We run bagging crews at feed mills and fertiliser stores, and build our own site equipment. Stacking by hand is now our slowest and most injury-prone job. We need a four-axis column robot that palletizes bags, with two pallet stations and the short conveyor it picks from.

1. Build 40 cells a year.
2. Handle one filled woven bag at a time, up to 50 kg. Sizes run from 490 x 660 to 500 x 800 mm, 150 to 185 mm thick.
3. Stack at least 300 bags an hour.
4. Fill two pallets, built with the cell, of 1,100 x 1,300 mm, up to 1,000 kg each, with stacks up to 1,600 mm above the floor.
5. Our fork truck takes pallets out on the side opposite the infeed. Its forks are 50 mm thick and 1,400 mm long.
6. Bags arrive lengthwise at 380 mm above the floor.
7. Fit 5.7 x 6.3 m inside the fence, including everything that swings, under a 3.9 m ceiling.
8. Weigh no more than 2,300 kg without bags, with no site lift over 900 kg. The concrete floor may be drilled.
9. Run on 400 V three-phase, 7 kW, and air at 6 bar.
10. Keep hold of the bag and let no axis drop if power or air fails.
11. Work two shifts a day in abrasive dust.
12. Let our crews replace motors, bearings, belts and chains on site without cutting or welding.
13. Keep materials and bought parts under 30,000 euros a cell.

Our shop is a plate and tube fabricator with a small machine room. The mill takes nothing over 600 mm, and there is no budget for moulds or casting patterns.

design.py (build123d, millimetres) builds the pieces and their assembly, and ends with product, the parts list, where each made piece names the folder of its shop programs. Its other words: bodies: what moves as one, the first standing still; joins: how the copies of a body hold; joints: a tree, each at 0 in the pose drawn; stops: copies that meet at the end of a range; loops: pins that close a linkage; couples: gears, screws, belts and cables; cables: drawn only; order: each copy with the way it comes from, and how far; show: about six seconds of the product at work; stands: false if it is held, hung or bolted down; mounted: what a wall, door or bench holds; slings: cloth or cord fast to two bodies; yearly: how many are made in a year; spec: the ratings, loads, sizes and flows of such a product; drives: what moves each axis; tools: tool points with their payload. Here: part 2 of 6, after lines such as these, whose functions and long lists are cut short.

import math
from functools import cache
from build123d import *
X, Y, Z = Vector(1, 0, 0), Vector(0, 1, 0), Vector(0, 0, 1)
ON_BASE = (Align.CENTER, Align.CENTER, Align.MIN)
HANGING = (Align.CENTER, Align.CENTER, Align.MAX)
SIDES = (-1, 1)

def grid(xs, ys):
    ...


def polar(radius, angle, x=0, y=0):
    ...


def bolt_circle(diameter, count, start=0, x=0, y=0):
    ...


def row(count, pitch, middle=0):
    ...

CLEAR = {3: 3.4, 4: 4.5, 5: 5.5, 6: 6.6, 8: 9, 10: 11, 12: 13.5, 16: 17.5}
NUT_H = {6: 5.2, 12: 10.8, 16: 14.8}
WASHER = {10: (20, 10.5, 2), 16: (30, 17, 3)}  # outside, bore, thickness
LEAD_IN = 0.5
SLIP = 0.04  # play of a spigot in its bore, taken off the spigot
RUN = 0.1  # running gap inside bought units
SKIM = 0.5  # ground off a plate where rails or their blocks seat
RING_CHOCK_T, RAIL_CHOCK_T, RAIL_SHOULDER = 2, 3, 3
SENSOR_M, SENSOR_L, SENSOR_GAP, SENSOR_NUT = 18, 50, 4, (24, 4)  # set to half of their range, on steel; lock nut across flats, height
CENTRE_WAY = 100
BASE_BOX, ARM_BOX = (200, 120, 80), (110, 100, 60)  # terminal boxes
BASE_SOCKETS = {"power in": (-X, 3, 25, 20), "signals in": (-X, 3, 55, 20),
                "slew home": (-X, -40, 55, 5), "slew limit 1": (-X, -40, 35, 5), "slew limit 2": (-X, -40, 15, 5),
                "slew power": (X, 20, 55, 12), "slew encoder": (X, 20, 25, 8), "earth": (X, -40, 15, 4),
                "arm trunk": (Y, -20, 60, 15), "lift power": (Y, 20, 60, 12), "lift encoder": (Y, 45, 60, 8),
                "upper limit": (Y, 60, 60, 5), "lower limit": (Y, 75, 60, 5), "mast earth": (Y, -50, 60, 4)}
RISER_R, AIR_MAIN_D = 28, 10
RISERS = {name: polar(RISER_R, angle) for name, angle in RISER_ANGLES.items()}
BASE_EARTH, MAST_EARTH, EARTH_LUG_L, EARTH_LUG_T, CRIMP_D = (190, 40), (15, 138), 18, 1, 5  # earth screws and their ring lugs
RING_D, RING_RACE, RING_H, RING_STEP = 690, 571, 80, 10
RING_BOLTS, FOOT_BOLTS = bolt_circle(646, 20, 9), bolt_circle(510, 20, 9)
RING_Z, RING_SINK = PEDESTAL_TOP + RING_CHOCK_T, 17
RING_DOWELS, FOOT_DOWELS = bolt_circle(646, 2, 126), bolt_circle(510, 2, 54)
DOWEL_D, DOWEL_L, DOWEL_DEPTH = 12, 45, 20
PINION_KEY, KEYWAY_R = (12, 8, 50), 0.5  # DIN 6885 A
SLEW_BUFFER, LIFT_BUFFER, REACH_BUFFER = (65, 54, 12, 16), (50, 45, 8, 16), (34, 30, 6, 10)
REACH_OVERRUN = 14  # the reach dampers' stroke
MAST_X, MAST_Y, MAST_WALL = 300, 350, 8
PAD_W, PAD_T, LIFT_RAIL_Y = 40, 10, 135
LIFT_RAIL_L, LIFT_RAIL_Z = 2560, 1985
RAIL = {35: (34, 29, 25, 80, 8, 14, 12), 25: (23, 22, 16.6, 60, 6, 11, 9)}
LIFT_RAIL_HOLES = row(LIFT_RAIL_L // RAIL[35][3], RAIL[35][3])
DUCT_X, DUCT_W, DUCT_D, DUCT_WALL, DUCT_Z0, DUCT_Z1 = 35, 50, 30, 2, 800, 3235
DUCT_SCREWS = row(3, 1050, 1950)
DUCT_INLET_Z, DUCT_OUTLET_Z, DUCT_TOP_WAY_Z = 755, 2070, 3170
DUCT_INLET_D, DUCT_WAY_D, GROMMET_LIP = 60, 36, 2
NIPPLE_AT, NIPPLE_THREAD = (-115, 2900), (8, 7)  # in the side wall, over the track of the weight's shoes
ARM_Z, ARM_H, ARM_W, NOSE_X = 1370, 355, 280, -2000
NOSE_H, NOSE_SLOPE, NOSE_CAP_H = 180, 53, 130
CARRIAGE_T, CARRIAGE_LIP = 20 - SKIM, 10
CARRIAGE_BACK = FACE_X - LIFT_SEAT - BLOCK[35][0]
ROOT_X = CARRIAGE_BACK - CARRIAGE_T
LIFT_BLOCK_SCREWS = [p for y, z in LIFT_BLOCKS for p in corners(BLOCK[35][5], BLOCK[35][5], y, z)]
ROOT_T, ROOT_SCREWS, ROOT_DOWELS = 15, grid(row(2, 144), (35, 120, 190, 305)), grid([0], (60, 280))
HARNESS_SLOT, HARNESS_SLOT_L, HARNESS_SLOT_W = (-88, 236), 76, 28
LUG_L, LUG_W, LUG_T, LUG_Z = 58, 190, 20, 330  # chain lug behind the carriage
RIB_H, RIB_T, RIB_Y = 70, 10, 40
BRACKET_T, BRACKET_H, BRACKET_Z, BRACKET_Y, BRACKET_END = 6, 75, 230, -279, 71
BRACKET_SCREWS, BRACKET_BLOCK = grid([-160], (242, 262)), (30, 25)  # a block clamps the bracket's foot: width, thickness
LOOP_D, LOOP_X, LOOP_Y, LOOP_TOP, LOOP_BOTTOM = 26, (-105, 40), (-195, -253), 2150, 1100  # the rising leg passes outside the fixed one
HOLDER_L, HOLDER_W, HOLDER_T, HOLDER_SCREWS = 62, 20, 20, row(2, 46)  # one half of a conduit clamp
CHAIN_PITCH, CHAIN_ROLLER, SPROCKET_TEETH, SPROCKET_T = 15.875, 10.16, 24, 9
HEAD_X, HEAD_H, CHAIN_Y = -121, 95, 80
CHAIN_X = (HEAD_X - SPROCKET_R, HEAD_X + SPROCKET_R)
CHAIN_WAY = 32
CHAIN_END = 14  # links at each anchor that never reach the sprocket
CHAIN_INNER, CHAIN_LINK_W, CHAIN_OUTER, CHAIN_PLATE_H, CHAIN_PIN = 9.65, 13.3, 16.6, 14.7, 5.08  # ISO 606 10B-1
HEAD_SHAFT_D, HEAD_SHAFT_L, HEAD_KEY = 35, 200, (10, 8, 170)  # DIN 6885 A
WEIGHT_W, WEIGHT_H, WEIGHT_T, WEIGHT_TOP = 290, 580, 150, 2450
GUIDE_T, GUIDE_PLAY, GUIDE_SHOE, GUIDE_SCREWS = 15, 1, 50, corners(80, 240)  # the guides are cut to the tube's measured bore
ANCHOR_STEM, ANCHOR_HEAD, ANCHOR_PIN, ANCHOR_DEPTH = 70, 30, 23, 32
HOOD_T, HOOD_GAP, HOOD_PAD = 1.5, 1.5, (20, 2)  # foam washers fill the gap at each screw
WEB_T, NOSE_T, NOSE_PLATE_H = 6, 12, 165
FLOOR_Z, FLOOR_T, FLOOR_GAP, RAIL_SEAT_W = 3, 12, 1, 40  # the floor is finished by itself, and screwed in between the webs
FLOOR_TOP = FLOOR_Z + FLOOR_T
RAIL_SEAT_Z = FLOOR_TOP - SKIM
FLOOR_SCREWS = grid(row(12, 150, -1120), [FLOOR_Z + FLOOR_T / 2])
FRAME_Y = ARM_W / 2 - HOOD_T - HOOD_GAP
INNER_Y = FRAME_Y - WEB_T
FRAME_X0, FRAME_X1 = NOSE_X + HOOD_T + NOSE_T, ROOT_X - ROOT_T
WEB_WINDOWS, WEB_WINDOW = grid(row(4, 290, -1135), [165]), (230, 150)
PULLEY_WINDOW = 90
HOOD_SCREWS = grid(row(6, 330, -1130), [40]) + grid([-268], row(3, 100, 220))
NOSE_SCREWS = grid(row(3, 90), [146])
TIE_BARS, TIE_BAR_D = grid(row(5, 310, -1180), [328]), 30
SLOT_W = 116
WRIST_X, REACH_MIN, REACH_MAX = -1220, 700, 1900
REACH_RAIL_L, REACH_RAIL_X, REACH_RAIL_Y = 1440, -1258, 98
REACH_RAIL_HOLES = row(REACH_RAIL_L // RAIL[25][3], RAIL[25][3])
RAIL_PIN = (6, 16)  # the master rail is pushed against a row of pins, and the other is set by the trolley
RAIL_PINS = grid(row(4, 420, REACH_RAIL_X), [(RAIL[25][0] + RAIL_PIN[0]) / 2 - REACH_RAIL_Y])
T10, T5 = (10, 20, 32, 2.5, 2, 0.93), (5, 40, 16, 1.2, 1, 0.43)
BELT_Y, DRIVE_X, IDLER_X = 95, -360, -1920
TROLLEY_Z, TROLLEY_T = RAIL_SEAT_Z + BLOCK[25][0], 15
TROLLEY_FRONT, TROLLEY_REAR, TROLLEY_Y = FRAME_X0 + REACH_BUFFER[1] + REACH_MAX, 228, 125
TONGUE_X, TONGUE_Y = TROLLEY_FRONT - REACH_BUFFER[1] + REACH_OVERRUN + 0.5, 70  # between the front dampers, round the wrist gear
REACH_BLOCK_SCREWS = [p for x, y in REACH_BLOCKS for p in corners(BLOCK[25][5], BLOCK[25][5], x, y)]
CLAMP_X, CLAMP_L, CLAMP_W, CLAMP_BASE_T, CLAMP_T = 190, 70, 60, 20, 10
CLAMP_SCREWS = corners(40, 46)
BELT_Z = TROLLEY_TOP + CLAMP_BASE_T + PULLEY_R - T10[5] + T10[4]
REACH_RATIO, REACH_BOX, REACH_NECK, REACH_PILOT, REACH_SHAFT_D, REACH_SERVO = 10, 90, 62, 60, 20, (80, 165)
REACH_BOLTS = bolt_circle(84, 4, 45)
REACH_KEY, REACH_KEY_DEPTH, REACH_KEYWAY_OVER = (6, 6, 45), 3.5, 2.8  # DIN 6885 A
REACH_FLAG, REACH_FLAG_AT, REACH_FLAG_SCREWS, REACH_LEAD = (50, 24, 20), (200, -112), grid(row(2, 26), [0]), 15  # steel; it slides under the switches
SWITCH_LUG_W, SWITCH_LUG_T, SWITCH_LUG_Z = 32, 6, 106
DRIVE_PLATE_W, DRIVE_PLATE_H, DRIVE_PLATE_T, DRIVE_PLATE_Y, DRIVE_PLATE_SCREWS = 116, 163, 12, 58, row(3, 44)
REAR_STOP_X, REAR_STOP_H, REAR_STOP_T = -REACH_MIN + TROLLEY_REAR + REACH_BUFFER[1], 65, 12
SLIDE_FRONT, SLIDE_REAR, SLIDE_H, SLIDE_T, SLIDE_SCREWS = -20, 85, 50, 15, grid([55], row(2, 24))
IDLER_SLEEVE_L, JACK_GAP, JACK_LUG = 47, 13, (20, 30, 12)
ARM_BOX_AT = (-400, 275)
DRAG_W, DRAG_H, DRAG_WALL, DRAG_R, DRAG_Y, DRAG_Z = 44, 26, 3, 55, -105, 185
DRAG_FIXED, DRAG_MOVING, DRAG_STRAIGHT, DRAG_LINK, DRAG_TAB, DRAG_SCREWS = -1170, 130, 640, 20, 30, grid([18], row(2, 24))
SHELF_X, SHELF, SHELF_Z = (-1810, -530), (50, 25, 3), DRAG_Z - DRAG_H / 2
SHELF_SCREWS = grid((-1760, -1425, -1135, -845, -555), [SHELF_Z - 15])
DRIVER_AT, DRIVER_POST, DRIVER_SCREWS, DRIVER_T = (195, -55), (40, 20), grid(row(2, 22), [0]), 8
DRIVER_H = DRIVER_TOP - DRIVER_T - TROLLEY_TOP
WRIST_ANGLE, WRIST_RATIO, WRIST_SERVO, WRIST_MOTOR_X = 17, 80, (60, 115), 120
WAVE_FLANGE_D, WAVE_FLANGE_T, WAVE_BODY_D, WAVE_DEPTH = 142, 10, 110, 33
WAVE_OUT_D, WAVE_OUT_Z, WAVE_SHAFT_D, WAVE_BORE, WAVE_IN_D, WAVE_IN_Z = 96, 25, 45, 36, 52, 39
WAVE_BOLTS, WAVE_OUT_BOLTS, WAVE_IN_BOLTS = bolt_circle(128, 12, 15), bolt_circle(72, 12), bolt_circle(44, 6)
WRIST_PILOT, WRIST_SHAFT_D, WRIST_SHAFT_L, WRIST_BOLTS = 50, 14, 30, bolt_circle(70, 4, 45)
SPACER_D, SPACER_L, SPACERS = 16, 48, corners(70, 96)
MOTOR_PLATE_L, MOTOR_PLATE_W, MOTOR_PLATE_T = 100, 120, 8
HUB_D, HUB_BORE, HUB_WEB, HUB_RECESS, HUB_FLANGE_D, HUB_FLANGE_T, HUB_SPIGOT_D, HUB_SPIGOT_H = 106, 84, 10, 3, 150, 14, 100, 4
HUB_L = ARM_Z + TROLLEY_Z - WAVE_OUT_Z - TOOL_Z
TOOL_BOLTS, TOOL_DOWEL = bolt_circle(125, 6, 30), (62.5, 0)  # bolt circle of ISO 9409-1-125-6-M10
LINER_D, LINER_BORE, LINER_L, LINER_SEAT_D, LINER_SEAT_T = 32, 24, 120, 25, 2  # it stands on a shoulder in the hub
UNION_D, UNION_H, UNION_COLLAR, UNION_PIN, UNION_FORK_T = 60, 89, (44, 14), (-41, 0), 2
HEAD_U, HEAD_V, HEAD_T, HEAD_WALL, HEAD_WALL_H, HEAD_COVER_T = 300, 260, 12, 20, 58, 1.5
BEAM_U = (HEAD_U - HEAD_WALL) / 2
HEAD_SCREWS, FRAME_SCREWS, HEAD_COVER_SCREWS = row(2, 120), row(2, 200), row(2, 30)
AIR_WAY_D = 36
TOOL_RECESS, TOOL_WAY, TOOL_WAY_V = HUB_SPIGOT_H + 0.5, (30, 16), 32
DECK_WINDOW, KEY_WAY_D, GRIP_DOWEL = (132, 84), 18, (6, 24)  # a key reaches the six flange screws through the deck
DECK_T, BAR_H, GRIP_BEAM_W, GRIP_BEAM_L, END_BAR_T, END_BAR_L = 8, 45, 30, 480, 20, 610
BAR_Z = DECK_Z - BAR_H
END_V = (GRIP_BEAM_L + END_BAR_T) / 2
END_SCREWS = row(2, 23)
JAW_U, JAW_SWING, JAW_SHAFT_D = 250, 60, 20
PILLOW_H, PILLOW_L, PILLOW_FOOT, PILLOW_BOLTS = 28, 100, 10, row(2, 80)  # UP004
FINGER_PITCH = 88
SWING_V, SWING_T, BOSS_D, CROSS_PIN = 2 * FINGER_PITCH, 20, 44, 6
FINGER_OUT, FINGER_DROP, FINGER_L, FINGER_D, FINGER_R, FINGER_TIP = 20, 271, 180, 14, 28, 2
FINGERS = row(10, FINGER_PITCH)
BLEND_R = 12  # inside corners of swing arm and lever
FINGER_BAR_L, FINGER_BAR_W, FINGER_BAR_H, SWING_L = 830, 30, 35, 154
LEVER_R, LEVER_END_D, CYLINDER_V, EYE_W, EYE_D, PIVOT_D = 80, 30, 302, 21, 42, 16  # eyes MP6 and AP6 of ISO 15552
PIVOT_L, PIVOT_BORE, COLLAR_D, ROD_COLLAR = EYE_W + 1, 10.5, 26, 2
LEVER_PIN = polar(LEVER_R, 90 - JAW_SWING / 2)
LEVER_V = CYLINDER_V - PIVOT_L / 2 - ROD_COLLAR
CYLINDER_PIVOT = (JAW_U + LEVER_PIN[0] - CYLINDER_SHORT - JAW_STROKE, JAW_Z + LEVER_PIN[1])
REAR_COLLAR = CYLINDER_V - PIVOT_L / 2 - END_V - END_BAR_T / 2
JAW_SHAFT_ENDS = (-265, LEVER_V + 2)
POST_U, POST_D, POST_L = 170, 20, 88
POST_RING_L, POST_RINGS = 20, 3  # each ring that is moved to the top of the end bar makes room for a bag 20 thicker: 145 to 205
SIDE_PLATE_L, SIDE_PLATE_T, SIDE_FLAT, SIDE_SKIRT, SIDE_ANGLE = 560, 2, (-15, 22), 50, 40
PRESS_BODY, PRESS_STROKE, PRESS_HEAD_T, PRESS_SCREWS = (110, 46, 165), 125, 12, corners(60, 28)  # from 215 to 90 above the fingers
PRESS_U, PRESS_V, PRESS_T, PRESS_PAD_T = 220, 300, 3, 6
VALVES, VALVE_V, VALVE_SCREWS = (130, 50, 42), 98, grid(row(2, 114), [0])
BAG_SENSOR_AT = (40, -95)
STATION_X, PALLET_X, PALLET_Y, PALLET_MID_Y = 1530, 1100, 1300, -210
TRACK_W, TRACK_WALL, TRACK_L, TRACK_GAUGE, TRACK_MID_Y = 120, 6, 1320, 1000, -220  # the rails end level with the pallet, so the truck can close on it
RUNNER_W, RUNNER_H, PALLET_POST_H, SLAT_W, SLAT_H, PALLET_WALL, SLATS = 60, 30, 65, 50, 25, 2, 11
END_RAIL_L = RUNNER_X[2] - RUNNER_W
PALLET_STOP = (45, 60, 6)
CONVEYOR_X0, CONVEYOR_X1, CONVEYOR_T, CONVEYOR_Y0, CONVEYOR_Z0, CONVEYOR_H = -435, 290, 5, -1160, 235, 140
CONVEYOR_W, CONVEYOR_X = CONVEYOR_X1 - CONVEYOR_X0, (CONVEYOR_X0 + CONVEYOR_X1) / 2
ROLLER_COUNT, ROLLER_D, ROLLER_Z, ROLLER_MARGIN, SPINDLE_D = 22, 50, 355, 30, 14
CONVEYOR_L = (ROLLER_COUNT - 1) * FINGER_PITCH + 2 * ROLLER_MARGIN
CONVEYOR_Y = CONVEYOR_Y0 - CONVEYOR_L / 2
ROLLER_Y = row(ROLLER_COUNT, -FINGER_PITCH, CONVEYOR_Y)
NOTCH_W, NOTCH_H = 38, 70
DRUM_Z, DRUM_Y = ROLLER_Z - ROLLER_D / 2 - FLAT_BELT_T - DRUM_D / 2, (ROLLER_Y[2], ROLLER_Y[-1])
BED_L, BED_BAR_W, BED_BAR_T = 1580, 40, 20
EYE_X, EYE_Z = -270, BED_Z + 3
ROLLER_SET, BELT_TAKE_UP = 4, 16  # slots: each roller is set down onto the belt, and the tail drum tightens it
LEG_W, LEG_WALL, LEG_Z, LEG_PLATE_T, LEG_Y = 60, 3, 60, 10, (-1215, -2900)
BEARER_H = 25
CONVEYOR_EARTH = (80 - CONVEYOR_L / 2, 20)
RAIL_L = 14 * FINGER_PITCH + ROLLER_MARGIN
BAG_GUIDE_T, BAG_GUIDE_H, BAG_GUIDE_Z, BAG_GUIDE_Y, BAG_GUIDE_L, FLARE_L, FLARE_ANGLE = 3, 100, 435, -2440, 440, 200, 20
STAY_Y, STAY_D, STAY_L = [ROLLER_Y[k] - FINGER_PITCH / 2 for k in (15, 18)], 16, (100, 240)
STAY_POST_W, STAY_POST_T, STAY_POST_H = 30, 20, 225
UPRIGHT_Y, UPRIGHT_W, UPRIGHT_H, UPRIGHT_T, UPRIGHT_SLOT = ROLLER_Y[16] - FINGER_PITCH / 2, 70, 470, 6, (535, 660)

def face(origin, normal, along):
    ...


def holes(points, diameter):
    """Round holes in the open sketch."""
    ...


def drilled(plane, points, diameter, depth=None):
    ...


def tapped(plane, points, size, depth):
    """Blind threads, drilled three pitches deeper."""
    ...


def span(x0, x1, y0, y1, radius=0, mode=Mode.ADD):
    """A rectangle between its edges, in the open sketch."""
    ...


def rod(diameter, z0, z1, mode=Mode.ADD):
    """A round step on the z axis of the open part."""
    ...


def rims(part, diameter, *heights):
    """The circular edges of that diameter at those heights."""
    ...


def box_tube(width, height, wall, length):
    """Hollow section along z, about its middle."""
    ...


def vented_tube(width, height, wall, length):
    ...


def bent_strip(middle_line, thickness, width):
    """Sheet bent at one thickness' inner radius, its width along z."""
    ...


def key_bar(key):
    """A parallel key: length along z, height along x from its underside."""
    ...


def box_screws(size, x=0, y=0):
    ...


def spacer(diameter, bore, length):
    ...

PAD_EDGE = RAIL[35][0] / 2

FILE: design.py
def make_counterweight():
    """Lies flat: width along x, height along y from its top."""
    with BuildPart() as weight:
        with BuildSketch():
            span(-WEIGHT_W / 2, WEIGHT_W / 2, -WEIGHT_H, 0)
        extrude(amount=WEIGHT_T)
        top, bottom = face((0, 0, WEIGHT_T / 2), Y, Z), face((0, -WEIGHT_H, WEIGHT_T / 2), -Y, Z)
        tapped(top, grid([0], (-CHAIN_Y, CHAIN_Y)), 12, ANCHOR_DEPTH + 5)
        for end in (top, bottom):
            tapped(end, GUIDE_SCREWS, 10, 21)
    return weight.part


WEIGHT_GUIDE_SCREWS = [(CHAIN_X[1] + x, y) for x, y in GUIDE_SCREWS]


@cache
def make_weight_guide():
    """Four shoes that run in the corners of the mast."""
    x, y = MAST_X / 2 - MAST_WALL - GUIDE_PLAY, MAST_Y / 2 - MAST_WALL - GUIDE_PLAY
    with BuildPart() as guide:
        with BuildSketch():
            RectangleRounded(2 * x, 2 * y, MAST_WALL + 2)
            with Locations((0, -y), (0, y)):
                RectangleRounded(2 * (x - GUIDE_SHOE), 2 * y - WEIGHT_W, 8, mode=Mode.SUBTRACT)
            span(CHAIN_X[1] + WEIGHT_T / 2, MAST_X, GUIDE_SHOE - y, y - GUIDE_SHOE, 20, Mode.SUBTRACT)
            span(-MAST_X, CHAIN_X[1] - WEIGHT_T / 2, GUIDE_SHOE - y, y - GUIDE_SHOE, 5, Mode.SUBTRACT)
            holes(WEIGHT_GUIDE_SCREWS, CLEAR[10])
            holes(grid([CHAIN_X[1]], (-CHAIN_Y, CHAIN_Y)), CHAIN_WAY)
        extrude(amount=GUIDE_T)
    return guide.part


DUCT_MID = (DUCT_Z0 + DUCT_Z1) / 2


def make_cable_duct():
    back, front = (face((0, y, -DUCT_MID), -Y, X) for y in (DUCT_D / 2, -DUCT_D / 2))
    with BuildPart() as duct:
        add(box_tube(DUCT_W, DUCT_D, DUCT_WALL, DUCT_Z1 - DUCT_Z0))
        drilled(back, grid([0], DUCT_SCREWS), CLEAR[5], DUCT_WALL + 1)
        drilled(back, [(0, DUCT_TOP_WAY_Z)], DUCT_WAY_D + 2 * GROMMET_LIP + 1, DUCT_WALL + 1)
        drilled(front, grid([0], DUCT_SCREWS), 10.5, DUCT_WALL + 1)
        drilled(front, [(0, DUCT_OUTLET_Z)], DUCT_WAY_D, DUCT_WALL + 1)
    return duct.part


# ---------------------------------------------------------------- carriage and arm

def harness_slot():
    with Locations(HARNESS_SLOT):
        SlotOverall(HARNESS_SLOT_L, HARNESS_SLOT_W, mode=Mode.SUBTRACT)


def make_carriage():
    with BuildPart() as plate:
        with BuildSketch():
            span(-MAST_Y / 2, MAST_Y / 2, -CARRIAGE_LIP, ARM_H + CARRIAGE_LIP)
            holes(LIFT_BLOCK_SCREWS, CLEAR[8])
            holes(ROOT_SCREWS, 12)
            holes(ROOT_DOWELS, 10)
            holes(BRACKET_SCREWS, 6)
            harness_slot()
        extrude(amount=CARRIAGE_T)
        chamfer(rims(plate, 10, 0), LEAD_IN)
    return plate.part


def make_chain_lug():
    with BuildPart() as lug:
        with BuildSketch():
            span(0, LUG_L, -LUG_W / 2, LUG_W / 2)
            holes(grid([CHAIN_X[0] - CARRIAGE_BACK], (-CHAIN_Y, CHAIN_Y)), CLEAR[12])
        extrude(amount=LUG_T)
    return lug.part


@cache
def make_lug_rib():
    with BuildPart() as rib:
        with BuildSketch():
            Polygon((0, 0), (0, -RIB_H), (RIB_T, -RIB_H), (LUG_L - 8, -RIB_T), (LUG_L - 8, 0), align=None)
        extrude(amount=RIB_T)
    return rib.part


BRACKET_LINE = [(ROOT_X - BRACKET_T / 2, -ARM_W / 2 - 5), (ROOT_X - BRACKET_T / 2, BRACKET_Y + BRACKET_T / 2),
                (BRACKET_END, BRACKET_Y + BRACKET_T / 2)]
BRACKET_MID = BRACKET_Z + BRACKET_H / 2
BRACKET_RELIEFS, BRACKET_RELIEF_D = [(y, z) for y, z in LIFT_BLOCK_SCREWS if y < -ARM_W / 2 and abs(z - BRACKET_MID) < BRACKET_H / 2], 15


def make_loop_bracket():
    with BuildPart() as bracket:
        add(bent_strip(BRACKET_LINE, BRACKET_T, BRACKET_H))
        foot = face((ROOT_X, 0, -BRACKET_MID), X, Y)
        drilled(foot, BRACKET_SCREWS, CLEAR[6], BRACKET_T + 1)
        drilled(foot, BRACKET_RELIEFS, BRACKET_RELIEF_D, BRACKET_T + 1)
        drilled(face((LOOP_X[1], BRACKET_Y, -BRACKET_H / 2), -Y, X), grid(HOLDER_SCREWS, [HOLDER_T / 2]), CLEAR[6])
    return bracket.part


def make_bracket_block():
    with BuildPart() as block:
        with BuildSketch():
            with Locations((BRACKET_SCREWS[0][0], BRACKET_MID)):
                Rectangle(BRACKET_BLOCK[0], BRACKET_H)
            holes(BRACKET_SCREWS, CLEAR[6])
            holes(BRACKET_RELIEFS, BRACKET_RELIEF_D)
        extrude(amount=BRACKET_BLOCK[1])
    return block.part


FRAME_H = ARM_H - 5


def make_arm_root():
    with BuildPart() as plate:
        with BuildSketch():
            span(-FRAME_Y, FRAME_Y, 0, FRAME_H)
            holes([(y, z) for y, z in LIFT_BLOCK_SCREWS if abs(y) < INNER_Y], 16)  # clear the heads of the block screws
            holes(ROOT_SCREWS, CLEAR[12])
            holes(ROOT_DOWELS, 10)
            harness_slot()
        extrude(amount=ROOT_T)
        chamfer(rims(plate, 10, ROOT_T), LEAD_IN)
    return plate.part


FLOOR_PLATE_SCREWS = grid([DRIVE_X + x for x in DRIVE_PLATE_SCREWS], [DRIVE_PLATE_Y + DRIVE_PLATE_T / 2])


def countersunk(plane, points):
    """For ISO 10642 M6."""
    with Locations(*[plane.location * Pos(*p) for p in points]):
        CounterSinkHole(CLEAR[6] / 2, 1.12 * 6, counter_sink_angle=90)


def make_arm_floor():
    with BuildPart() as floor:
        with BuildSketch(Plane.XY.offset(FLOOR_Z)):
            span(FRAME_X0 + FLOOR_GAP, FRAME_X1 - FLOOR_GAP, -INNER_Y, INNER_Y)
            with Locations((-(REACH_MIN + REACH_MAX) / 2, 0)):
                SlotCenterToCenter(REACH_MAX - REACH_MIN + 2 * REACH_OVERRUN, SLOT_W, mode=Mode.SUBTRACT)
            holes(grid([REACH_RAIL_X + x for x in REACH_RAIL_HOLES], (-REACH_RAIL_Y, REACH_RAIL_Y)), RAIL[25][4])
            holes(RAIL_PINS, RAIL_PIN[0])
        extrude(amount=FLOOR_T)
        with BuildSketch(Plane.XY.offset(RAIL_SEAT_Z)):
            span(FRAME_X0, FRAME_X1, *row(2, RAIL_SEAT_W, REACH_RAIL_Y))
            mirror(about=Plane.XZ)
        extrude(amount=SKIM, mode=Mode.SUBTRACT)
        for side in SIDES:
            tapped(face((0, side * INNER_Y, 0), Y * side, X), [(x, -side * z) for x, z in FLOOR_SCREWS], 6, 17)
        countersunk(face((0, 0, FLOOR_Z), -Z, X), [(x, -y) for x, y in FLOOR_PLATE_SCREWS])
    return floor.part


def nose_corners(inset):
    """The upper and the lower end of the nose's slope, that far inside the hood's outer face."""
    slope = math.radians(NOSE_SLOPE)
    upper = (NOSE_X + (ARM_H - NOSE_H) / math.tan(slope) + inset * math.tan(slope / 2), ARM_H - inset)
    return upper, (NOSE_X + inset, NOSE_H - inset * math.tan(math.pi / 4 - slope / 2))


def arm_web(outer_face, threaded=(), sunk=()):
    upper, _ = nose_corners(ARM_H - FRAME_H)
    with BuildPart() as web:
        with BuildSketch():
            Polygon((FRAME_X1, 0), (FRAME_X1, FRAME_H), upper, (FRAME_X0, NOSE_H), (FRAME_X0, 0), align=None)
            with Locations(*WEB_WINDOWS):
                RectangleRounded(*WEB_WINDOW, 40, mode=Mode.SUBTRACT)
            holes([(DRIVE_X, BELT_Z)], PULLEY_WINDOW)
            holes([*HOOD_SCREWS, *threaded], 5)
        extrude(amount=WEB_T)
        countersunk(outer_face, [(x, outer_face.y_dir.Y * z) for x, z in [*TIE_BARS, *FLOOR_SCREWS, *sunk]])
    return web.part


def make_belt_web():
    return arm_web(face((0, 0, 0), -Z, X), sunk=[(IDLER_X + x, BELT_Z + z) for x, z in SLIDE_SCREWS])


def make_cable_web():
    return arm_web(Plane.XY.offset(WEB_T), threaded=box_screws(ARM_BOX, *ARM_BOX_AT) + SHELF_SCREWS)


def make_nose_plate():
    with BuildPart() as plate:
        with BuildSketch():
            span(-FRAME_Y, FRAME_Y, 0, NOSE_PLATE_H)
            holes(NOSE_SCREWS, 5)
        extrude(amount=NOSE_T)
    return plate.part


def make_rear_stop():
    """A bulkhead between the webs, under the belt."""
    with BuildPart() as plate:
        with BuildSketch():
            span(-INNER_Y, INNER_Y, FLOOR_TOP, FLOOR_TOP + REAR_STOP_H)
        extrude(amount=REAR_STOP_T)
    return plate.part


@cache
def make_switch_lug():
    with BuildPart() as lug:
        with BuildSketch() as outline:
            span(-SWITCH_LUG_W / 2, SWITCH_LUG_W / 2, -INNER_Y - REACH_FLAG_AT[1], SWITCH_LUG_W / 2)
            fillet(outline.vertices().group_by(Axis.Y)[-1], 6)
            holes([(0, 0)], SENSOR_M)
        extrude(amount=SWITCH_LUG_T)
    return lug.part


SHELF_BOLTS = [(DRAG_FIXED + x, DRAG_Y + y) for x, y in DRAG_SCREWS]


def make_chain_shelf():
    """An angle along x; its outer corner lies on the axis, the long leg along +y and the short one along -z."""
    width, height, wall = SHELF
    with BuildPart() as shelf:
        with BuildSketch(Plane.YZ.offset(SHELF_X[0])):
            span(0, width, -wall, 0)
            span(0, wall, -height, 0)
        extrude(amount=SHELF_X[1] - SHELF_X[0])
        drilled(face((0, 0, -SHELF_Z), -Y, X), SHELF_SCREWS, CLEAR[5], wall + 1)
        drilled(Plane.XY, [(x, y + INNER_Y) for x, y in SHELF_BOLTS], CLEAR[6], wall + 1)
    return shelf.part


def make_drive_plate():
    with BuildPart() as plate:
        with BuildSketch() as outline:
            span(-DRIVE_PLATE_W / 2, DRIVE_PLATE_W / 2, FLOOR_TOP - BELT_Z, FLOOR_TOP - BELT_Z + DRIVE_PLATE_H)
            fillet(outline.vertices().group_by(Axis.Y)[-1], 15)
            holes([(0, 0)], REACH_PILOT)
            holes(REACH_BOLTS, CLEAR[6])
        extrude(amount=DRIVE_PLATE_T)
        chamfer(rims(plate, REACH_PILOT, DRIVE_PLATE_T), LEAD_IN)
        tapped(face((0, FLOOR_TOP - BELT_Z, DRIVE_PLATE_T / 2), -Y, X), grid(DRIVE_PLATE_SCREWS, [0]), 6, 15)
    return plate.part


def make_idler_slide():
    with BuildPart() as slide:
        with BuildSketch():
            span(SLIDE_FRONT, SLIDE_REAR, -SLIDE_H / 2, SLIDE_H / 2, 5)
            holes([(0, 0)], 12)
            with Locations(*SLIDE_SCREWS):
                SlotCenterToCenter(16, CLEAR[6], mode=Mode.SUBTRACT)
        extrude(amount=SLIDE_T)
    return slide.part


JACK_Y = SLIDE_T / 2 + 2  # from the web


def make_jack_lug():
    with BuildPart() as lug:
        with BuildSketch():
            span(-JACK_LUG[0], 0, -JACK_LUG[1] / 2, JACK_LUG[1] / 2)
            holes([(-JACK_Y, 0)], 6)
        extrude(amount=JACK_LUG[2])
    return lug.part


@cache
def make_tie_bar():
    with BuildPart() as bar:
        rod(TIE_BAR_D, -INNER_Y, INNER_Y)
        chamfer(bar.edges().filter_by(GeomType.CIRCLE), LEAD_IN)
        for end in SIDES:
            tapped(face((0, 0, end * INNER_Y), Z * end, X), [(0, 0)], 6, 16)
    return bar.part


HOOD_LINE = [(ROOT_X, ARM_H - HOOD_T / 2), *nose_corners(HOOD_T / 2), (NOSE_X + HOOD_T / 2, NOSE_CAP_H)]


def make_hood_top():
    with BuildPart() as top:
        add(bent_strip(HOOD_LINE, HOOD_T, ARM_W))
        drilled(face((NOSE_X, 0, 0), -X, Z), NOSE_SCREWS, CLEAR[5], HOOD_T + 1)
    return top.part


@cache
def make_hood_side():
    upper, lower = nose_corners(HOOD_T)
    with BuildPart() as side:
        with BuildSketch() as outline:
            Polygon((ROOT_X, 0), (ROOT_X, upper[1]), upper, lower, (lower[0], 0), align=None)
            fillet([v for v in outline.vertices() if v.Y > 0 and v.X < ROOT_X - 1], HOOD_T)
            holes(HOOD_SCREWS, CLEAR[6])  # wide for M5, since both sides are weldments
        extrude(amount=HOOD_T)
    return side.part


# ---------------------------------------------------------------- trolley and wrist

TROLLEY_CLAMP_SCREWS = [(CLAMP_X + x, BELT_Y + y) for x, y in CLAMP_SCREWS]
TROLLEY_SPACERS = [(WRIST_MOTOR_X + x, y) for x, y in SPACERS]
DRIVER_POST_SCREWS = [(DRIVER_AT[0] + x, DRIVER_AT[1] + y) for x, y in DRIVER_SCREWS]
TROLLEY_UNDER_SCREWS = DRIVER_POST_SCREWS + [(REACH_FLAG_AT[0] + x, REACH_FLAG_AT[1] + y) for x, y in REACH_FLAG_SCREWS]


def make_trolley_plate():
    with BuildPart() as plate:
        with BuildSketch() as outline:
            span(TROLLEY_FRONT, TROLLEY_REAR, -TROLLEY_Y, TROLLEY_Y)
            span(TONGUE_X, 0, -TONGUE_Y, TONGUE_Y)
            fillet(outline.vertices(), 5)
            holes([(0, 0)], WAVE_BODY_D)  # H7 for the reducer
            holes(WAVE_BOLTS, 5)
            holes(REACH_BLOCK_SCREWS + TROLLEY_UNDER_SCREWS, CLEAR[6])
            holes(TROLLEY_CLAMP_SCREWS + TROLLEY_SPACERS, 6)
        extrude(amount=TROLLEY_T)
        chamfer(rims(plate, WAVE_BODY_D, 0), LEAD_IN)
        for x, way in ((TROLLEY_FRONT, -X), (TROLLEY_REAR, X)):
            tapped(face((x, 0, TROLLEY_T / 2), way, Y), grid((-REACH_RAIL_Y, REACH_RAIL_Y), [0]), REACH_BUFFER[2], REACH_BUFFER[3] + 2)
    return plate.part


def make_reach_flag():
    with BuildPart() as flag:
        Box(*REACH_FLAG, align=ON_BASE)
        tapped(face((0, 0, 0), -Z, X), REACH_FLAG_SCREWS, 6, 12)
    return flag.part


def make_driver_post():
    with BuildPart() as post:
        Box(*DRIVER_POST, DRIVER_H)
        for end in SIDES:
            tapped(face((0, 0, end * DRIVER_H / 2), Z * end, X), DRIVER_SCREWS, 6, 14)
    return post.part


DRIVER_BOLTS = [(DRAG_MOVING + x, DRAG_Y + y) for x, y in DRAG_SCREWS]


def make_driver_plate():
    with BuildPart() as plate:
        with BuildSketch():
            span(DRAG_MOVING, DRIVER_AT[0] + DRIVER_POST[0] / 2, -TROLLEY_Y, DRIVER_AT[1] + DRIVER_POST[1] / 2, 4)
            holes(DRIVER_POST_SCREWS, CLEAR[6])
            holes(DRIVER_BOLTS, 6)
        extrude(amount=DRIVER_T)
    return plate.part


def make_clamp_base():
    with BuildPart() as base:
        with BuildSketch():
            Rectangle(CLAMP_L, CLAMP_W)
            holes(CLAMP_SCREWS, CLEAR[6])
        extrude(amount=CLAMP_BASE_T)
    return base.part


CLAMP_GROOVE_W, CLAMP_GROOVE_H = 6, T10[3] + 0.5
CLAMP_GROOVES = row(7, T10[0])


def make_belt_clamp():
    """Its grooves take seven teeth of the T10 belt."""
    with BuildPart() as clamp:
        with BuildSketch():
            Rectangle(CLAMP_L + 4, CLAMP_W)
            holes(CLAMP_SCREWS, CLEAR[6])
        extrude(amount=CLAMP_T)
        with Locations(*grid(CLAMP_GROOVES, [0])):
            Box(CLAMP_GROOVE_W, CLAMP_W, CLAMP_GROOVE_H, align=ON_BASE, mode=Mode.SUBTRACT)
    return clamp.part


@cache
def make_motor_spacer():
    return spacer(SPACER_D, CLEAR[6], SPACER_L)


def make_motor_plate():
    with BuildPart() as plate:
        with BuildSketch():
            RectangleRounded(MOTOR_PLATE_L, MOTOR_PLATE_W, 8)
            holes([(0, 0)], WRIST_PILOT)
            holes(WRIST_BOLTS, 5)
            holes([UNION_PIN], 6)
            with Locations(*SPACERS):  # slots to tighten the belt
                SlotCenterToCenter(6, CLEAR[6], mode=Mode.SUBTRACT)
        extrude(amount=MOTOR_PLATE_T)
        chamfer(rims(plate, WRIST_PILOT, MOTOR_PLATE_T), LEAD_IN)
    return plate.part


def make_wrist_hub():
    """The tool face lies on z = 0."""
    top, spigot, seat = HUB_L + HUB_RECESS, HUB_SPIGOT_D - SLIP, WAVE_OUT_D
    with BuildPart() as hub:
        rod(HUB_FLANGE_D, 0, HUB_FLANGE_T)
        rod(HUB_D, 0, top)
        rod(spigot, -HUB_SPIGOT_H, 0)
        rod(HUB_BORE, -HUB_SPIGOT_H, HUB_L - HUB_WEB, Mode.SUBTRACT)
        rod(seat, HUB_L, top, Mode.SUBTRACT)
        rod(LINER_D, HUB_L - HUB_WEB + LINER_SEAT_T, top, Mode.SUBTRACT)
        Hole(LINER_SEAT_D / 2)
        chamfer(rims(hub, spigot, -HUB_SPIGOT_H) + rims(hub, seat, top) + rims(hub, HUB_D, top)
                + rims(hub, HUB_FLANGE_D, 0, HUB_FLANGE_T) + rims(hub, LINER_D, HUB_L), LEAD_IN)
        drilled(Plane.XY.offset(HUB_L), WAVE_OUT_BOLTS, CLEAR[5], HUB_WEB + 1)
        drilled(Plane.XY, TOOL_BOLTS + [TOOL_DOWEL], 10, HUB_FLANGE_T + 1)
    return hub.part


def make_cable_liner():
    return spacer(LINER_D + 0.05, LINER_BORE, LINER_L)


# ---------------------------------------------------------------- gripper

GRIP_DOWELS = grid((-BEAM_U, BEAM_U), [0])


def make_tool_plate():
    with BuildPart() as plate:
        with BuildSketch():
            Rectangle(HEAD_U, HEAD_V)
            holes(TOOL_BOLTS, CLEAR[10])
            holes(grid((-BEAM_U, BEAM_U), HEAD_SCREWS), CLEAR[8])
            holes(PRESS_SCREWS, CLEAR[6])
            holes([TOOL_DOWEL], 10)
            holes(GRIP_DOWELS, GRIP_DOWEL[0])
            with Locations((0, TOOL_WAY_V)):
                SlotOverall(*TOOL_WAY, mode=Mode.SUBTRACT)
        extrude(amount=HEAD_T)
        rod(HUB_SPIGOT_D, HEAD_T - TOOL_RECESS, HEAD_T, Mode.SUBTRACT)
        chamfer(rims(plate, HUB_SPIGOT_D, HEAD_T) + rims(plate, 10, HEAD_T), LEAD_IN)
    return plate.part


@cache
def make_head_wall():
    middle = HEAD_WALL / 2
    with BuildPart() as wall:
        with BuildSketch():
            Rectangle(HEAD_V, HEAD_WALL_H)
        extrude(amount=HEAD_WALL)
        tapped(face((0, HEAD_WALL_H / 2, middle), Y, X), grid(HEAD_SCREWS, [0]), 8, 20)
        tapped(face((0, -HEAD_WALL_H / 2, middle), -Y, X), grid(FRAME_SCREWS, [0]), 8, 20)
        for end in SIDES:
            tapped(face((end * HEAD_V / 2, 0, middle), X * end, Y), grid(HEAD_COVER_SCREWS, [0]), 4, 10)
            drilled(face((0, end * HEAD_WALL_H / 2, middle), Y * end, X), [(0, 0)], GRIP_DOWEL[0], 14)
    return wall.part


HEAD_COVER_HOLES = grid((-BEAM_U, BEAM_U), HEAD_COVER_SCREWS)


@cache
def make_head_cover():
    with BuildPart() as cover:
        with BuildSketch():
            span(-HEAD_U / 2, HEAD_U / 2, -HEAD_WALL_H / 2, HEAD_WALL_H / 2 + HEAD_T, 2)
            holes(HEAD_COVER_HOLES, CLEAR[4])
            holes([(0, 0)], AIR_WAY_D)
        extrude(amount=HEAD_COVER_T)
    return cover.part


PRESS_AIR_WAY = (92, 0)


def make_valve_deck():
    with BuildPart() as deck:
        with BuildSketch():
            Rectangle(HEAD_U, HEAD_V)
            holes(grid((-BEAM_U, BEAM_U), FRAME_SCREWS), CLEAR[8])
            holes(GRIP_DOWELS, GRIP_DOWEL[0])
            RectangleRounded(*DECK_WINDOW, 8, mode=Mode.SUBTRACT)
            holes(TOOL_BOLTS[1::3], KEY_WAY_D)
            holes([(u, v + VALVE_V) for u, v in VALVE_SCREWS], 5)
            holes([BAG_SENSOR_AT], SENSOR_M)
            holes([PRESS_AIR_WAY], AIR_WAY_D)
        extrude(amount=DECK_T)
    return deck.part


@cache
def make_gripper_beam():
    with BuildPart() as beam:
        Box(GRIP_BEAM_W, BAR_H, GRIP_BEAM_L)
        drilled(face((0, 0, 0), Y, Z), grid(FRAME_SCREWS, [0]), CLEAR[8])
        drilled(face((0, BAR_H / 2, 0), Y, Z), [(0, 0)], GRIP_DOWEL[0], 10)
        for end in SIDES:
            tapped(face((0, 0, end * GRIP_BEAM_L / 2), Z * end, X), grid([0], END_SCREWS), 8, 22)
    return beam.part


END_BAR_PIVOT = (CYLINDER_PIVOT[0], CYLINDER_PIVOT[1] - BAR_Z - BAR_H / 2)


@cache
def make_end_bar():
    under = face((0, -BAR_H / 2, END_BAR_T / 2), -Y, X)
    with BuildPart() as bar:
        with BuildSketch() as outline:
            Rectangle(END_BAR_L, BAR_H)
            with Locations(END_BAR_PIVOT):
                Circle(LEVER_END_D / 2)
            fillet([v for v in outline.vertices() if abs(v.Y - BAR_H / 2) < 0.01 and abs(v.X) < END_BAR_L / 2 - 1], 4)
            holes(grid((-BEAM_U, BEAM_U), END_SCREWS), CLEAR[8])
            holes([END_BAR_PIVOT], 10)
        extrude(amount=END_BAR_T)
        tapped(under, grid([side * JAW_U + u for side in SIDES for u in PILLOW_BOLTS], [0]), 8, 18)
        drilled(under, grid((-POST_U, POST_U), [0]), CLEAR[8])
    return bar.part


CROSS_PINS_V = (-SWING_V, SWING_V, LEVER_V - SWING_T / 2)


@cache
def make_jaw_shaft():
    with BuildPart() as shaft:
        rod(JAW_SHAFT_D - SLIP, *JAW_SHAFT_ENDS)
        chamfer(shaft.edges().filter_by(GeomType.CIRCLE), LEAD_IN)
        drilled(face((0, 0, 0), X, Z), grid(CROSS_PINS_V, [0]), CROSS_PIN)
    return shaft.part


def hub_and_pin(part):
    """Lead-ins at both ends of the bore, and the hole of the cross pin."""
    chamfer(rims(part, JAW_SHAFT_D, 0, SWING_T), LEAD_IN)
    drilled(face((0, 0, SWING_T / 2), X, Y), [(0, 0)], CROSS_PIN)


@cache
def make_swing_arm():
    left, right = FINGER_OUT - FINGER_BAR_W / 2, FINGER_OUT + FINGER_BAR_W / 2
    with BuildPart() as arm:
        with BuildSketch() as outline:
            Circle(BOSS_D / 2)
            Polygon((-15, 0), (left, -SWING_L / 2), (left, -SWING_L), (right, -SWING_L), (right, -SWING_L / 2), (15, 0), align=None)
            fillet([v for v in outline.vertices() if -SWING_L + 1 < v.Y < -1], BLEND_R)
            holes([(0, 0)], JAW_SHAFT_D)
        extrude(amount=SWING_T)
        hub_and_pin(arm)
        tapped(face((FINGER_OUT, -SWING_L, SWING_T / 2), -Y, X), [(0, 0)], 10, 23)
    return arm.part


@cache
def make_jaw_lever():
    with BuildPart() as lever:
        with BuildSketch() as outline:
            Circle(BOSS_D / 2)
            SlotCenterPoint((LEVER_PIN[0] / 2, LEVER_PIN[1] / 2), LEVER_PIN, LEVER_END_D)
            fillet([v for v in outline.vertices() if 1 < v.Y < BOSS_D / 2], BLEND_R)
            holes([(0, 0)], JAW_SHAFT_D)
            holes([LEVER_PIN], 10)
        extrude(amount=SWING_T)
        hub_and_pin(lever)
    return lever.part


def pivot_sleeve(collar):
    """Its screw clamps the collar to the work; a cylinder's eye turns on the journal."""
    with BuildPart() as sleeve:
        rod(COLLAR_D, 0, collar)
        rod(PIVOT_D - SLIP, 0, collar + PIVOT_L)
        chamfer(rims(sleeve, COLLAR_D, 0) + rims(sleeve, PIVOT_D - SLIP, collar + PIVOT_L), LEAD_IN)
        Hole(PIVOT_BORE / 2)
    return sleeve.part


@cache
def make_cylinder_pivot():
    return pivot_sleeve(REAR_COLLAR)


@cache
def make_rod_pivot():
    return pivot_sleeve(ROD_COLLAR)

@cache
def make_finger_bar():
    with BuildPart() as bar:
        Box(FINGER_BAR_W, FINGER_BAR_H, FINGER_BAR_L)
        drilled(face((0, 0, 0), Y, Z), grid(FINGERS, [0]), FINGER_D + 0.5)
        drilled(face((0, 0, 0), Y, Z), grid((-SWING_V, SWING_V), [0]), CLEAR[10])
        drilled(face((FINGER_BAR_W / 2, 0, 0), X, Z), grid(FINGERS, [0]), CLEAR[5], FINGER_BAR_W / 2)
    return bar.part


FINGER_LEG = FINGER_DROP - SWING_L


@cache
def make_finger():
    """Hangs from its top end and points along -x."""
    with BuildPart() as finger:
        with BuildLine(Plane.XZ):
            FilletPolyline((0, 0), (0, -FINGER_LEG), (-FINGER_L, -FINGER_LEG), radius=FINGER_R)
        with BuildSketch():
            Circle(FINGER_D / 2)
        sweep()
        chamfer([e for end in finger.faces().filter_by(GeomType.PLANE) for e in end.edges()], FINGER_TIP)
        drilled(face((0, 0, -FINGER_BAR_H / 2), X, Y), [(0, 0)], 5, FINGER_D)
    return finger.part


@cache
def make_guide_post():
    with BuildPart() as post:
        rod(POST_D, -POST_L / 2, POST_L / 2)
        chamfer(post.edges().filter_by(GeomType.CIRCLE), LEAD_IN)
        for end in SIDES:
            tapped(face((0, 0, end * POST_L / 2), Z * end, X), [(0, 0)], 8, 18)
    return post.part


@cache
def make_post_ring():
    return spacer(POST_D, CLEAR[8], POST_RING_L)


SIDE_LINE = [(SIDE_FLAT[0], -SIDE_PLATE_T / 2), (SIDE_FLAT[1], -SIDE_PLATE_T / 2),
             polar(SIDE_SKIRT, -SIDE_ANGLE, SIDE_FLAT[1], -SIDE_PLATE_T / 2)]


@cache
def make_side_plate():
    with BuildPart() as plate:
        add(bent_strip(SIDE_LINE, SIDE_PLATE_T, SIDE_PLATE_L))
        drilled(face((0, 0, 0), Y, Z), grid((-END_V, END_V), [0]), CLEAR[8], SIDE_PLATE_T + 1)
    return plate.part


def make_press_plate():
    with BuildPart() as plate:
        with BuildSketch():
            RectangleRounded(PRESS_U, PRESS_V, 25)
            holes(PRESS_SCREWS, CLEAR[6])
            holes([BAG_SENSOR_AT], 40)
        extrude(amount=PRESS_T)
    return plate.part


def make_press_pad():
    """Its grip keeps the bag from sliding out at the open ends."""
    with BuildPart() as pad:
        with BuildSketch():
            RectangleRounded(PRESS_U, PRESS_V, 25)
            holes(PRESS_SCREWS, 14)
            holes([BAG_SENSOR_AT], 40)
        extrude(amount=PRESS_PAD_T)
    return pad.part


# ---------------------------------------------------------------- pallet stations and conveyor

@cache
def make_pallet_rail():
    with BuildPart() as rail:
        add(box_tube(TRACK_W, TRACK_W, TRACK_WALL, TRACK_L))
        drilled(face((0, -TRACK_W / 2, 0), -Y, Z), grid(row(2, TRACK_L - 120), [0]), CLEAR[12], TRACK_WALL + 1)  # floor anchors
    return rail.part


@cache
def make_pallet_stop():
    with BuildPart() as stop:
        with BuildSketch() as outline:
            span(-PALLET_STOP[0] / 2, PALLET_STOP[0] / 2, 0, PALLET_STOP[1])
            fillet(outline.vertices().group_by(Axis.Y)[-1], 5)
        extrude(amount=PALLET_STOP[2])
    return stop.part


@cache
def make_pallet_runner():
    return box_tube(RUNNER_W, RUNNER_H, PALLET_WALL, PALLET_Y)


@cache
def make_pallet_post():
    return vented_tube(RUNNER_W, RUNNER_W, PALLET_WALL, PALLET_POST_H)


@cache
def make_pallet_end():
    return vented_tube(RUNNER_W, RUNNER_H, PALLET_WALL, END_RAIL_L)


@cache
def make_pallet_slat():
    return box_tube(SLAT_W, SLAT_H, PALLET_WALL, PALLET_X)


SPINDLE_SCREWS = [(y - CONVEYOR_Y, z - CONVEYOR_Z0) for y, z in grid(ROLLER_Y, [ROLLER_Z]) + grid(DRUM_Y, [DRUM_Z])]


def conveyor_plate():
    with BuildPart() as side:
        with BuildSketch():
            span(-CONVEYOR_L / 2, CONVEYOR_L / 2, 0, CONVEYOR_H, 3)
            with Locations(*SPINDLE_SCREWS[:ROLLER_COUNT]):
                SlotCenterToCenter(ROLLER_SET, CLEAR[8], rotation=90, mode=Mode.SUBTRACT)
            with Locations(SPINDLE_SCREWS[-2]):
                SlotCenterToCenter(BELT_TAKE_UP, CLEAR[8], mode=Mode.SUBTRACT)
            holes(SPINDLE_SCREWS[-1:], CLEAR[8])
        extrude(amount=CONVEYOR_T)
    return side.part


def make_conveyor_side():
    with BuildPart() as side:
        add(conveyor_plate())
        drilled(Plane.XY, [CONVEYOR_EARTH], 5)
    return side.part


def make_conveyor_comb():
    """The near side, notched for the fingers."""
    with BuildPart() as comb:
        add(conveyor_plate())
        with BuildSketch():
            with Locations(*grid(row(ROLLER_COUNT - 1, FINGER_PITCH), [CONVEYOR_H])):
                RectangleRounded(NOTCH_W, 2 * NOTCH_H, 3)
        extrude(amount=CONVEYOR_T, mode=Mode.SUBTRACT)
    return comb.part


def make_conveyor_rail():
    return box_tube(SLAT_W, SLAT_H, PALLET_WALL, RAIL_L)


@cache
def make_conveyor_bearer():
    return vented_tube(LEG_W, BEARER_H, PALLET_WALL, CONVEYOR_W)


@cache
def make_conveyor_leg():
    return box_tube(LEG_W, LEG_W, LEG_WALL, CONVEYOR_Z0 - LEG_Z)


@cache
def make_leg_plate():
    with BuildPart() as plate:
        with BuildSketch():
            RectangleRounded(LEG_W, LEG_W, 6)
            holes([(0, 0)], 16)
        extrude(amount=LEG_PLATE_T)
    return plate.part


def make_belt_bed():
    return box_tube(SLAT_W, SLAT_H, PALLET_WALL, BED_L)


@cache
def make_bed_bar():
    with BuildPart() as bar:
        Box(CONVEYOR_W, BED_BAR_W, BED_BAR_T, align=ON_BASE)
        drilled(Plane.XY, [(EYE_X - CONVEYOR_X, 0)], SENSOR_M)
    return bar.part


BAG_GUIDE_LINE = [(0, BAG_GUIDE_T / 2), (BAG_GUIDE_L, BAG_GUIDE_T / 2), polar(FLARE_L, FLARE_ANGLE, BAG_GUIDE_L, BAG_GUIDE_T / 2)]


@cache
def make_bag_guide():
    """Runs upstream along x; its face lies on y = 0."""
    with BuildPart() as guide:
        add(bent_strip(BAG_GUIDE_LINE, BAG_GUIDE_T, BAG_GUIDE_H))
    return guide.part


def stay(length):
    with BuildPart() as bar:
        rod(STAY_D, 0, length)
    return bar.part


@cache
def make_near_stay():
    return stay(STAY_L[0])


@cache
def make_far_stay():
    return stay(STAY_L[1])


@cache
def make_stay_post():
    """A stay slides through it along x, and a screw from the top sets it."""
    height = BAG_GUIDE_Z - CONVEYOR_Z0
    with BuildPart() as post:
        Box(STAY_POST_T, STAY_POST_W, STAY_POST_H, align=ON_BASE)
        drilled(Plane.YZ, [(0, height)], STAY_D + 0.5)
        drilled(Plane.XY.offset(STAY_POST_H), [(0, 0)], 8, STAY_POST_H - height)
    return post.part


@cache
def make_upright():
    low, high = (z - CONVEYOR_Z0 for z in UPRIGHT_SLOT)
    with BuildPart() as upright:
        with BuildSketch():
            span(-UPRIGHT_W / 2, UPRIGHT_W / 2, 0, UPRIGHT_H - UPRIGHT_W / 2)
            with Locations((0, UPRIGHT_H - UPRIGHT_W / 2)):
                Circle(UPRIGHT_W / 2)
            with Locations((0, (low + high) / 2)):
                SlotCenterToCenter(high - low, CLEAR[8], rotation=90, mode=Mode.SUBTRACT)
        extrude(amount=UPRIGHT_T)
    return upright.part


# ---------------------------------------------------------------- bought: fasteners

SOCKET_HEAD = {3: (5.5, 2.5), 4: (7, 3), 5: (8.5, 4), 6: (10, 5), 8: (13, 6), 10: (16, 8), 12: (18, 10), 16: (24, 14)}  # head, key
BUTTON_HEAD = {4: (7.6, 2.2, 2.5), 5: (9.5, 2.75, 3), 6: (10.5, 3.3, 4), 8: (14, 4.4, 5)}  # head, height, key
HEXAGON = {6: (10, 4), 12: (18, 7.5), 16: (24, 10)}  # across flats, head height


def prism(outline, z0, z1, mode=Mode.ADD):
    extrude(Face(Wire.make_polygon([(*p, z0) for p in outline])), amount=z1 - z0, dir=Z, mode=mode)


def hexagon(across_flats, z0, z1, mode=Mode.ADD):
    prism(bolt_circle(across_flats / math.cos(math.pi / 6), 6), z0, z1, mode)


@cache
def fastener(name):
    """A standard part by its name, such as ISO4762 M8x30."""
    standard, size = name.split()
    d, *length = (int(v) for v in size.lstrip("M").split("x"))
    with BuildPart() as part:
        if standard == "ISO4762":
            rod(SOCKET_HEAD[d][0], 0, d)
            chamfer(rims(part, SOCKET_HEAD[d][0], d), d / 10)
            hexagon(SOCKET_HEAD[d][1], 0.45 * d, d, Mode.SUBTRACT)
        elif standard == "ISO7380":
            head, height, key = BUTTON_HEAD[d]
            Cone(head / 2, 0.3 * head, height, align=ON_BASE)
            hexagon(key, 0.4 * height, height, Mode.SUBTRACT)
        elif standard == "ISO4017":
            hexagon(HEXAGON[d][0], 0, HEXAGON[d][1])
        elif standard == "ISO10642":
            Cone(d / 2, 1.12 * d, 0.62 * d, align=HANGING)
        elif standard == "ISO4032":
            hexagon(HEXAGON[d][0], 0, NUT_H[d])
            Hole(d / 2)
        elif standard == "ISO7089":
            rod(WASHER[d][0], 0, WASHER[d][2])
            Hole(WASHER[d][1] / 2)
        if standard == "ISO2338":
            rod(d, 0, length[0])
        elif length:
            rod(d, -length[0], 0)
    return part.part


def make_pinion_key():
    return key_bar(PINION_KEY)


def make_head_key():
    return key_bar(HEAD_KEY)


def make_reach_key():
    return key_bar(REACH_KEY)


@cache
def make_cross_pin():
    """ISO 8752, as it sits in its hole; it is 6.4 across when free."""
    with BuildPart() as pin:
        with BuildSketch():
            Circle(CROSS_PIN / 2 + 0.02)
            Circle(CROSS_PIN / 2 - 1.2, mode=Mode.SUBTRACT)
            span(0, CROSS_PIN, -0.2, 0.2, mode=Mode.SUBTRACT)
        extrude(amount=40)
    return pin.part


@cache
def levelling_foot(height):
    with BuildPart() as foot:
        rod(80, 0, 7)
        with Locations((0, 0, 7)):
            Cone(40, 12, 7, align=ON_BASE)
        rod(16, 0, height)
    return foot.part


BASE_FOOT_L, CONVEYOR_FOOT_L = 48, 90


@cache
def damper(size):
    """A barrel of elastomer; its stud points to -z."""
    diameter, height, stud, length = size
    end = 0.31 * diameter
    with BuildPart() as buffer:
        with BuildSketch(Plane.XZ):
            with BuildLine():
                Polyline((end, 0), (0, 0), (0, height), (end, height))
                ThreePointArc((end, height), (diameter / 2, height / 2), (end, 0))
            make_face()
        revolve(axis=Axis.Z)
        rod(stud, -length, 0)
    return buffer.part


@cache
def flat_ring(outside, bore, thickness):
    with BuildPart() as ring:
        rod(outside, 0, thickness)
        Hole(bore / 2)
    return ring.part


@cache
def make_sensor_nut():
    with BuildPart() as nut:
        hexagon(SENSOR_NUT[0], 0, SENSOR_NUT[1])
        Hole(SENSOR_M / 2)
    return nut.part


def make_grease_elbow():
    """Its thread points to -z, and its capped nipple toward +x."""
    with BuildPart() as elbow:
        rod(NIPPLE_THREAD[0], -NIPPLE_THREAD[1], 0)
        hexagon(13, 0, 6)
        rod(12, 0, 24)
        fillet(rims(elbow, 12, 24), 4)
        with Locations(face((0, 0, 15), X, Y).location):
            Cylinder(5, 28, align=ON_BASE)
    return elbow.part


def make_duct_grommet():
    """Its rim lies under z = 0, and its lip is squeezed into the duct."""
    bore = (DUCT_W - 2 * DUCT_WALL, DUCT_D - 2 * DUCT_WALL)
    with BuildPart() as ring:
        with BuildSketch():
            RectangleRounded(DUCT_W, DUCT_D, 2 * DUCT_WALL)
        extrude(amount=-2)
        with BuildSketch():
            RectangleRounded(bore[0] + 0.4, bore[1] + 0.4, DUCT_WALL + 0.2)
        extrude(amount=10)
        with BuildSketch():
            RectangleRounded(bore[0] - 1.6, bore[1] - 1.6, DUCT_WALL)
        extrude(amount=10, both=True, mode=Mode.SUBTRACT)
    return ring.part


@cache
def make_earth_lug():
    """Its crimp barrel points along -x."""
    with BuildPart() as lug:
        with BuildSketch():
            Circle(5)
            span(-EARTH_LUG_L, 0, -CRIMP_D / 2, CRIMP_D / 2)
            holes([(0, 0)], 5.3)
        extrude(amount=EARTH_LUG_T)
        with Locations(face((-EARTH_LUG_L, 0, CRIMP_D / 2 + 0.2), X, Y).location):
            Cylinder(CRIMP_D / 2, 10, align=ON_BASE)
    return lug.part


@cache
def grommet(hole, wall, bore):
    with BuildPart() as ring:
        rod(hole, -wall, 0)
        rod(hole + 6, 0, 4)
        rod(hole + 3, -wall - 2, -wall)
        fillet(rims(ring, hole + 6, 4), 3)
        if bore:
            Hole(bore / 2)
    return ring.part


@cache
def edge_grommet(hole, wall):
    with BuildPart() as ring:
        rod(hole, -wall, 0)
        for z in (0, -wall - 1):
            rod(hole + 2 * GROMMET_LIP, z, z + 1)
        Hole(hole / 2 - 1.5)
    return ring.part


def gland(wall):
    """It grips each line. They are laid with the mast in the middle of its range, and the coil between the glands takes the slew."""
    with BuildPart() as plug:
        add(grommet(CENTRE_WAY, wall, 0))
        for name, spot in RISERS.items():
            drilled(Plane.XY, [spot], BASE_SOCKETS[name][3] if name in BASE_SOCKETS else AIR_MAIN_D)
    return plug.part


@cache
def make_chain_anchor():
    """The head stands on z = 0. It is as wide as an inner link, and the chain's connecting link straddles it."""
    with BuildPart() as anchor:
        with BuildSketch(Plane.XZ):
            with Locations((0, ANCHOR_HEAD / 2)):
                RectangleRounded(16, ANCHOR_HEAD, 2)
            holes([(0, ANCHOR_PIN)], 5.1)
        extrude(amount=CHAIN_LINK_W / 2 - RUN, both=True)
        rod(12, -ANCHOR_STEM, 0)
    return anchor.part


@cache
def make_chain_end():
    """Rises along y from the pin of its connecting link. The links that run over the sprocket stand among the cables."""
    pins = grid([0], [k * CHAIN_PITCH for k in range(CHAIN_END + 1)])
    with BuildPart() as chain:
        for first, inside, outside in ((0, CHAIN_LINK_W, CHAIN_OUTER), (1, CHAIN_INNER, CHAIN_LINK_W)):
            with BuildSketch(Plane.XY.offset(inside / 2), Plane.XY.offset(-outside / 2)):
                with Locations(*[(0, y + CHAIN_PITCH / 2) for _, y in pins[first:-1:2]]):
                    SlotCenterToCenter(CHAIN_PITCH, CHAIN_PLATE_H, rotation=90)
            extrude(amount=(outside - inside) / 2)
        Cylinder(CHAIN_PIN / 2, CHAIN_OUTER)
        with Locations(*pins[1:]):
            Cylinder(CHAIN_ROLLER / 2, CHAIN_INNER)
    return chain.part


@cache
def make_loop_holder():
    """Half a clamp, with ribs that grip the conduit's grooves; the conduit runs along z, and the back lies on y = 0."""
    with BuildPart() as half:
        with BuildSketch():
            span(-HOLDER_L / 2, HOLDER_L / 2, 0, HOLDER_W)
            holes([(0, HOLDER_W)], LOOP_D)
        extrude(amount=HOLDER_T / 2, both=True)
        drilled(Plane.XZ, grid(HOLDER_SCREWS, [0]), CLEAR[6])
    return half.part


@cache
def make_energy_chain_end():
    """An open bracket toward +x, and the first link. The links that roll stand among the cables."""
    with BuildPart() as end:
        with BuildSketch(Plane.YZ):
            span(-DRAG_W / 2, DRAG_W / 2, 0, DRAG_H)
            span(DRAG_WALL - DRAG_W / 2, DRAG_W / 2 - DRAG_WALL, DRAG_WALL, DRAG_H - DRAG_WALL, mode=Mode.SUBTRACT)
        extrude(amount=-DRAG_LINK)
        with BuildSketch():
            span(0, DRAG_TAB, -DRAG_W / 2, DRAG_W / 2)
            holes(DRAG_SCREWS, CLEAR[6])
        extrude(amount=DRAG_WALL)
    return end.part


def ring_chock(outside, inside, bolts, dowels):
    with BuildPart() as chock:
        with BuildSketch():
            Circle(outside / 2)
            holes([(0, 0)], inside)
            holes(bolts, CLEAR[16])
            holes(dowels, DOWEL_D)
        extrude(amount=RING_CHOCK_T)
    return chock.part


@cache
def make_rail_chock():
    """About the rail's middle line; the rail is pushed against the shoulder on the -y side."""
    with BuildPart() as chock:
        with BuildSketch(Plane.YZ):
            span(PAD_EDGE - PAD_W, PAD_EDGE, 0, RAIL_CHOCK_T)
            span(PAD_EDGE - PAD_W, -PAD_EDGE, 0, RAIL_CHOCK_T + RAIL_SHOULDER)
        extrude(amount=LIFT_RAIL_L / 2, both=True)
        drilled(Plane.XY, grid(LIFT_RAIL_HOLES, [0]), CLEAR[8])
    return chock.part


# ---------------------------------------------------------------- bought: bearings and guides

def raceway(grow):
    """The inner ring's outside with its row of balls, as a half section to revolve."""
    r, z, ball = RING_RACE / 2 + grow, (RING_H + RING_STEP) / 2, 12.5 + grow
    return Face(Wire.make_polygon([(0, 0, 0), (r, 0, 0), (r, 0, z - ball), (r + ball, 0, z), (r, 0, z + ball),
                                   (r, 0, RING_H + RING_STEP), (0, 0, RING_H + RING_STEP)]))


def make_slewing_ring_outer():
    with BuildPart() as ring:
        rod(RING_D, 0, RING_H)
        chamfer(rims(ring, RING_D, RING_H), 2)
        revolve(raceway(RUN), Axis.Z, mode=Mode.SUBTRACT)
        with Locations(*[(*p, RING_H) for p in RING_BOLTS]):
            CounterBoreHole(CLEAR[16] / 2, 13, RING_SINK)
        drilled(Plane.XY, RING_DOWELS, DOWEL_D, DOWEL_DEPTH)
        drilled(face((*polar(RING_D / 2, -126), RING_H / 2), polar(1, -126), Z), [(-22, 0)], 8, 10)  # taper pin of the filling plug
        with Locations(Rot(0, 0, -126) * Pos(RING_D / 2, 0, RING_H / 2) * Rot(0, 90, 0)):  # grease nipple
            Cylinder(4, 20)
    return ring.part


RING_THREAD = 32
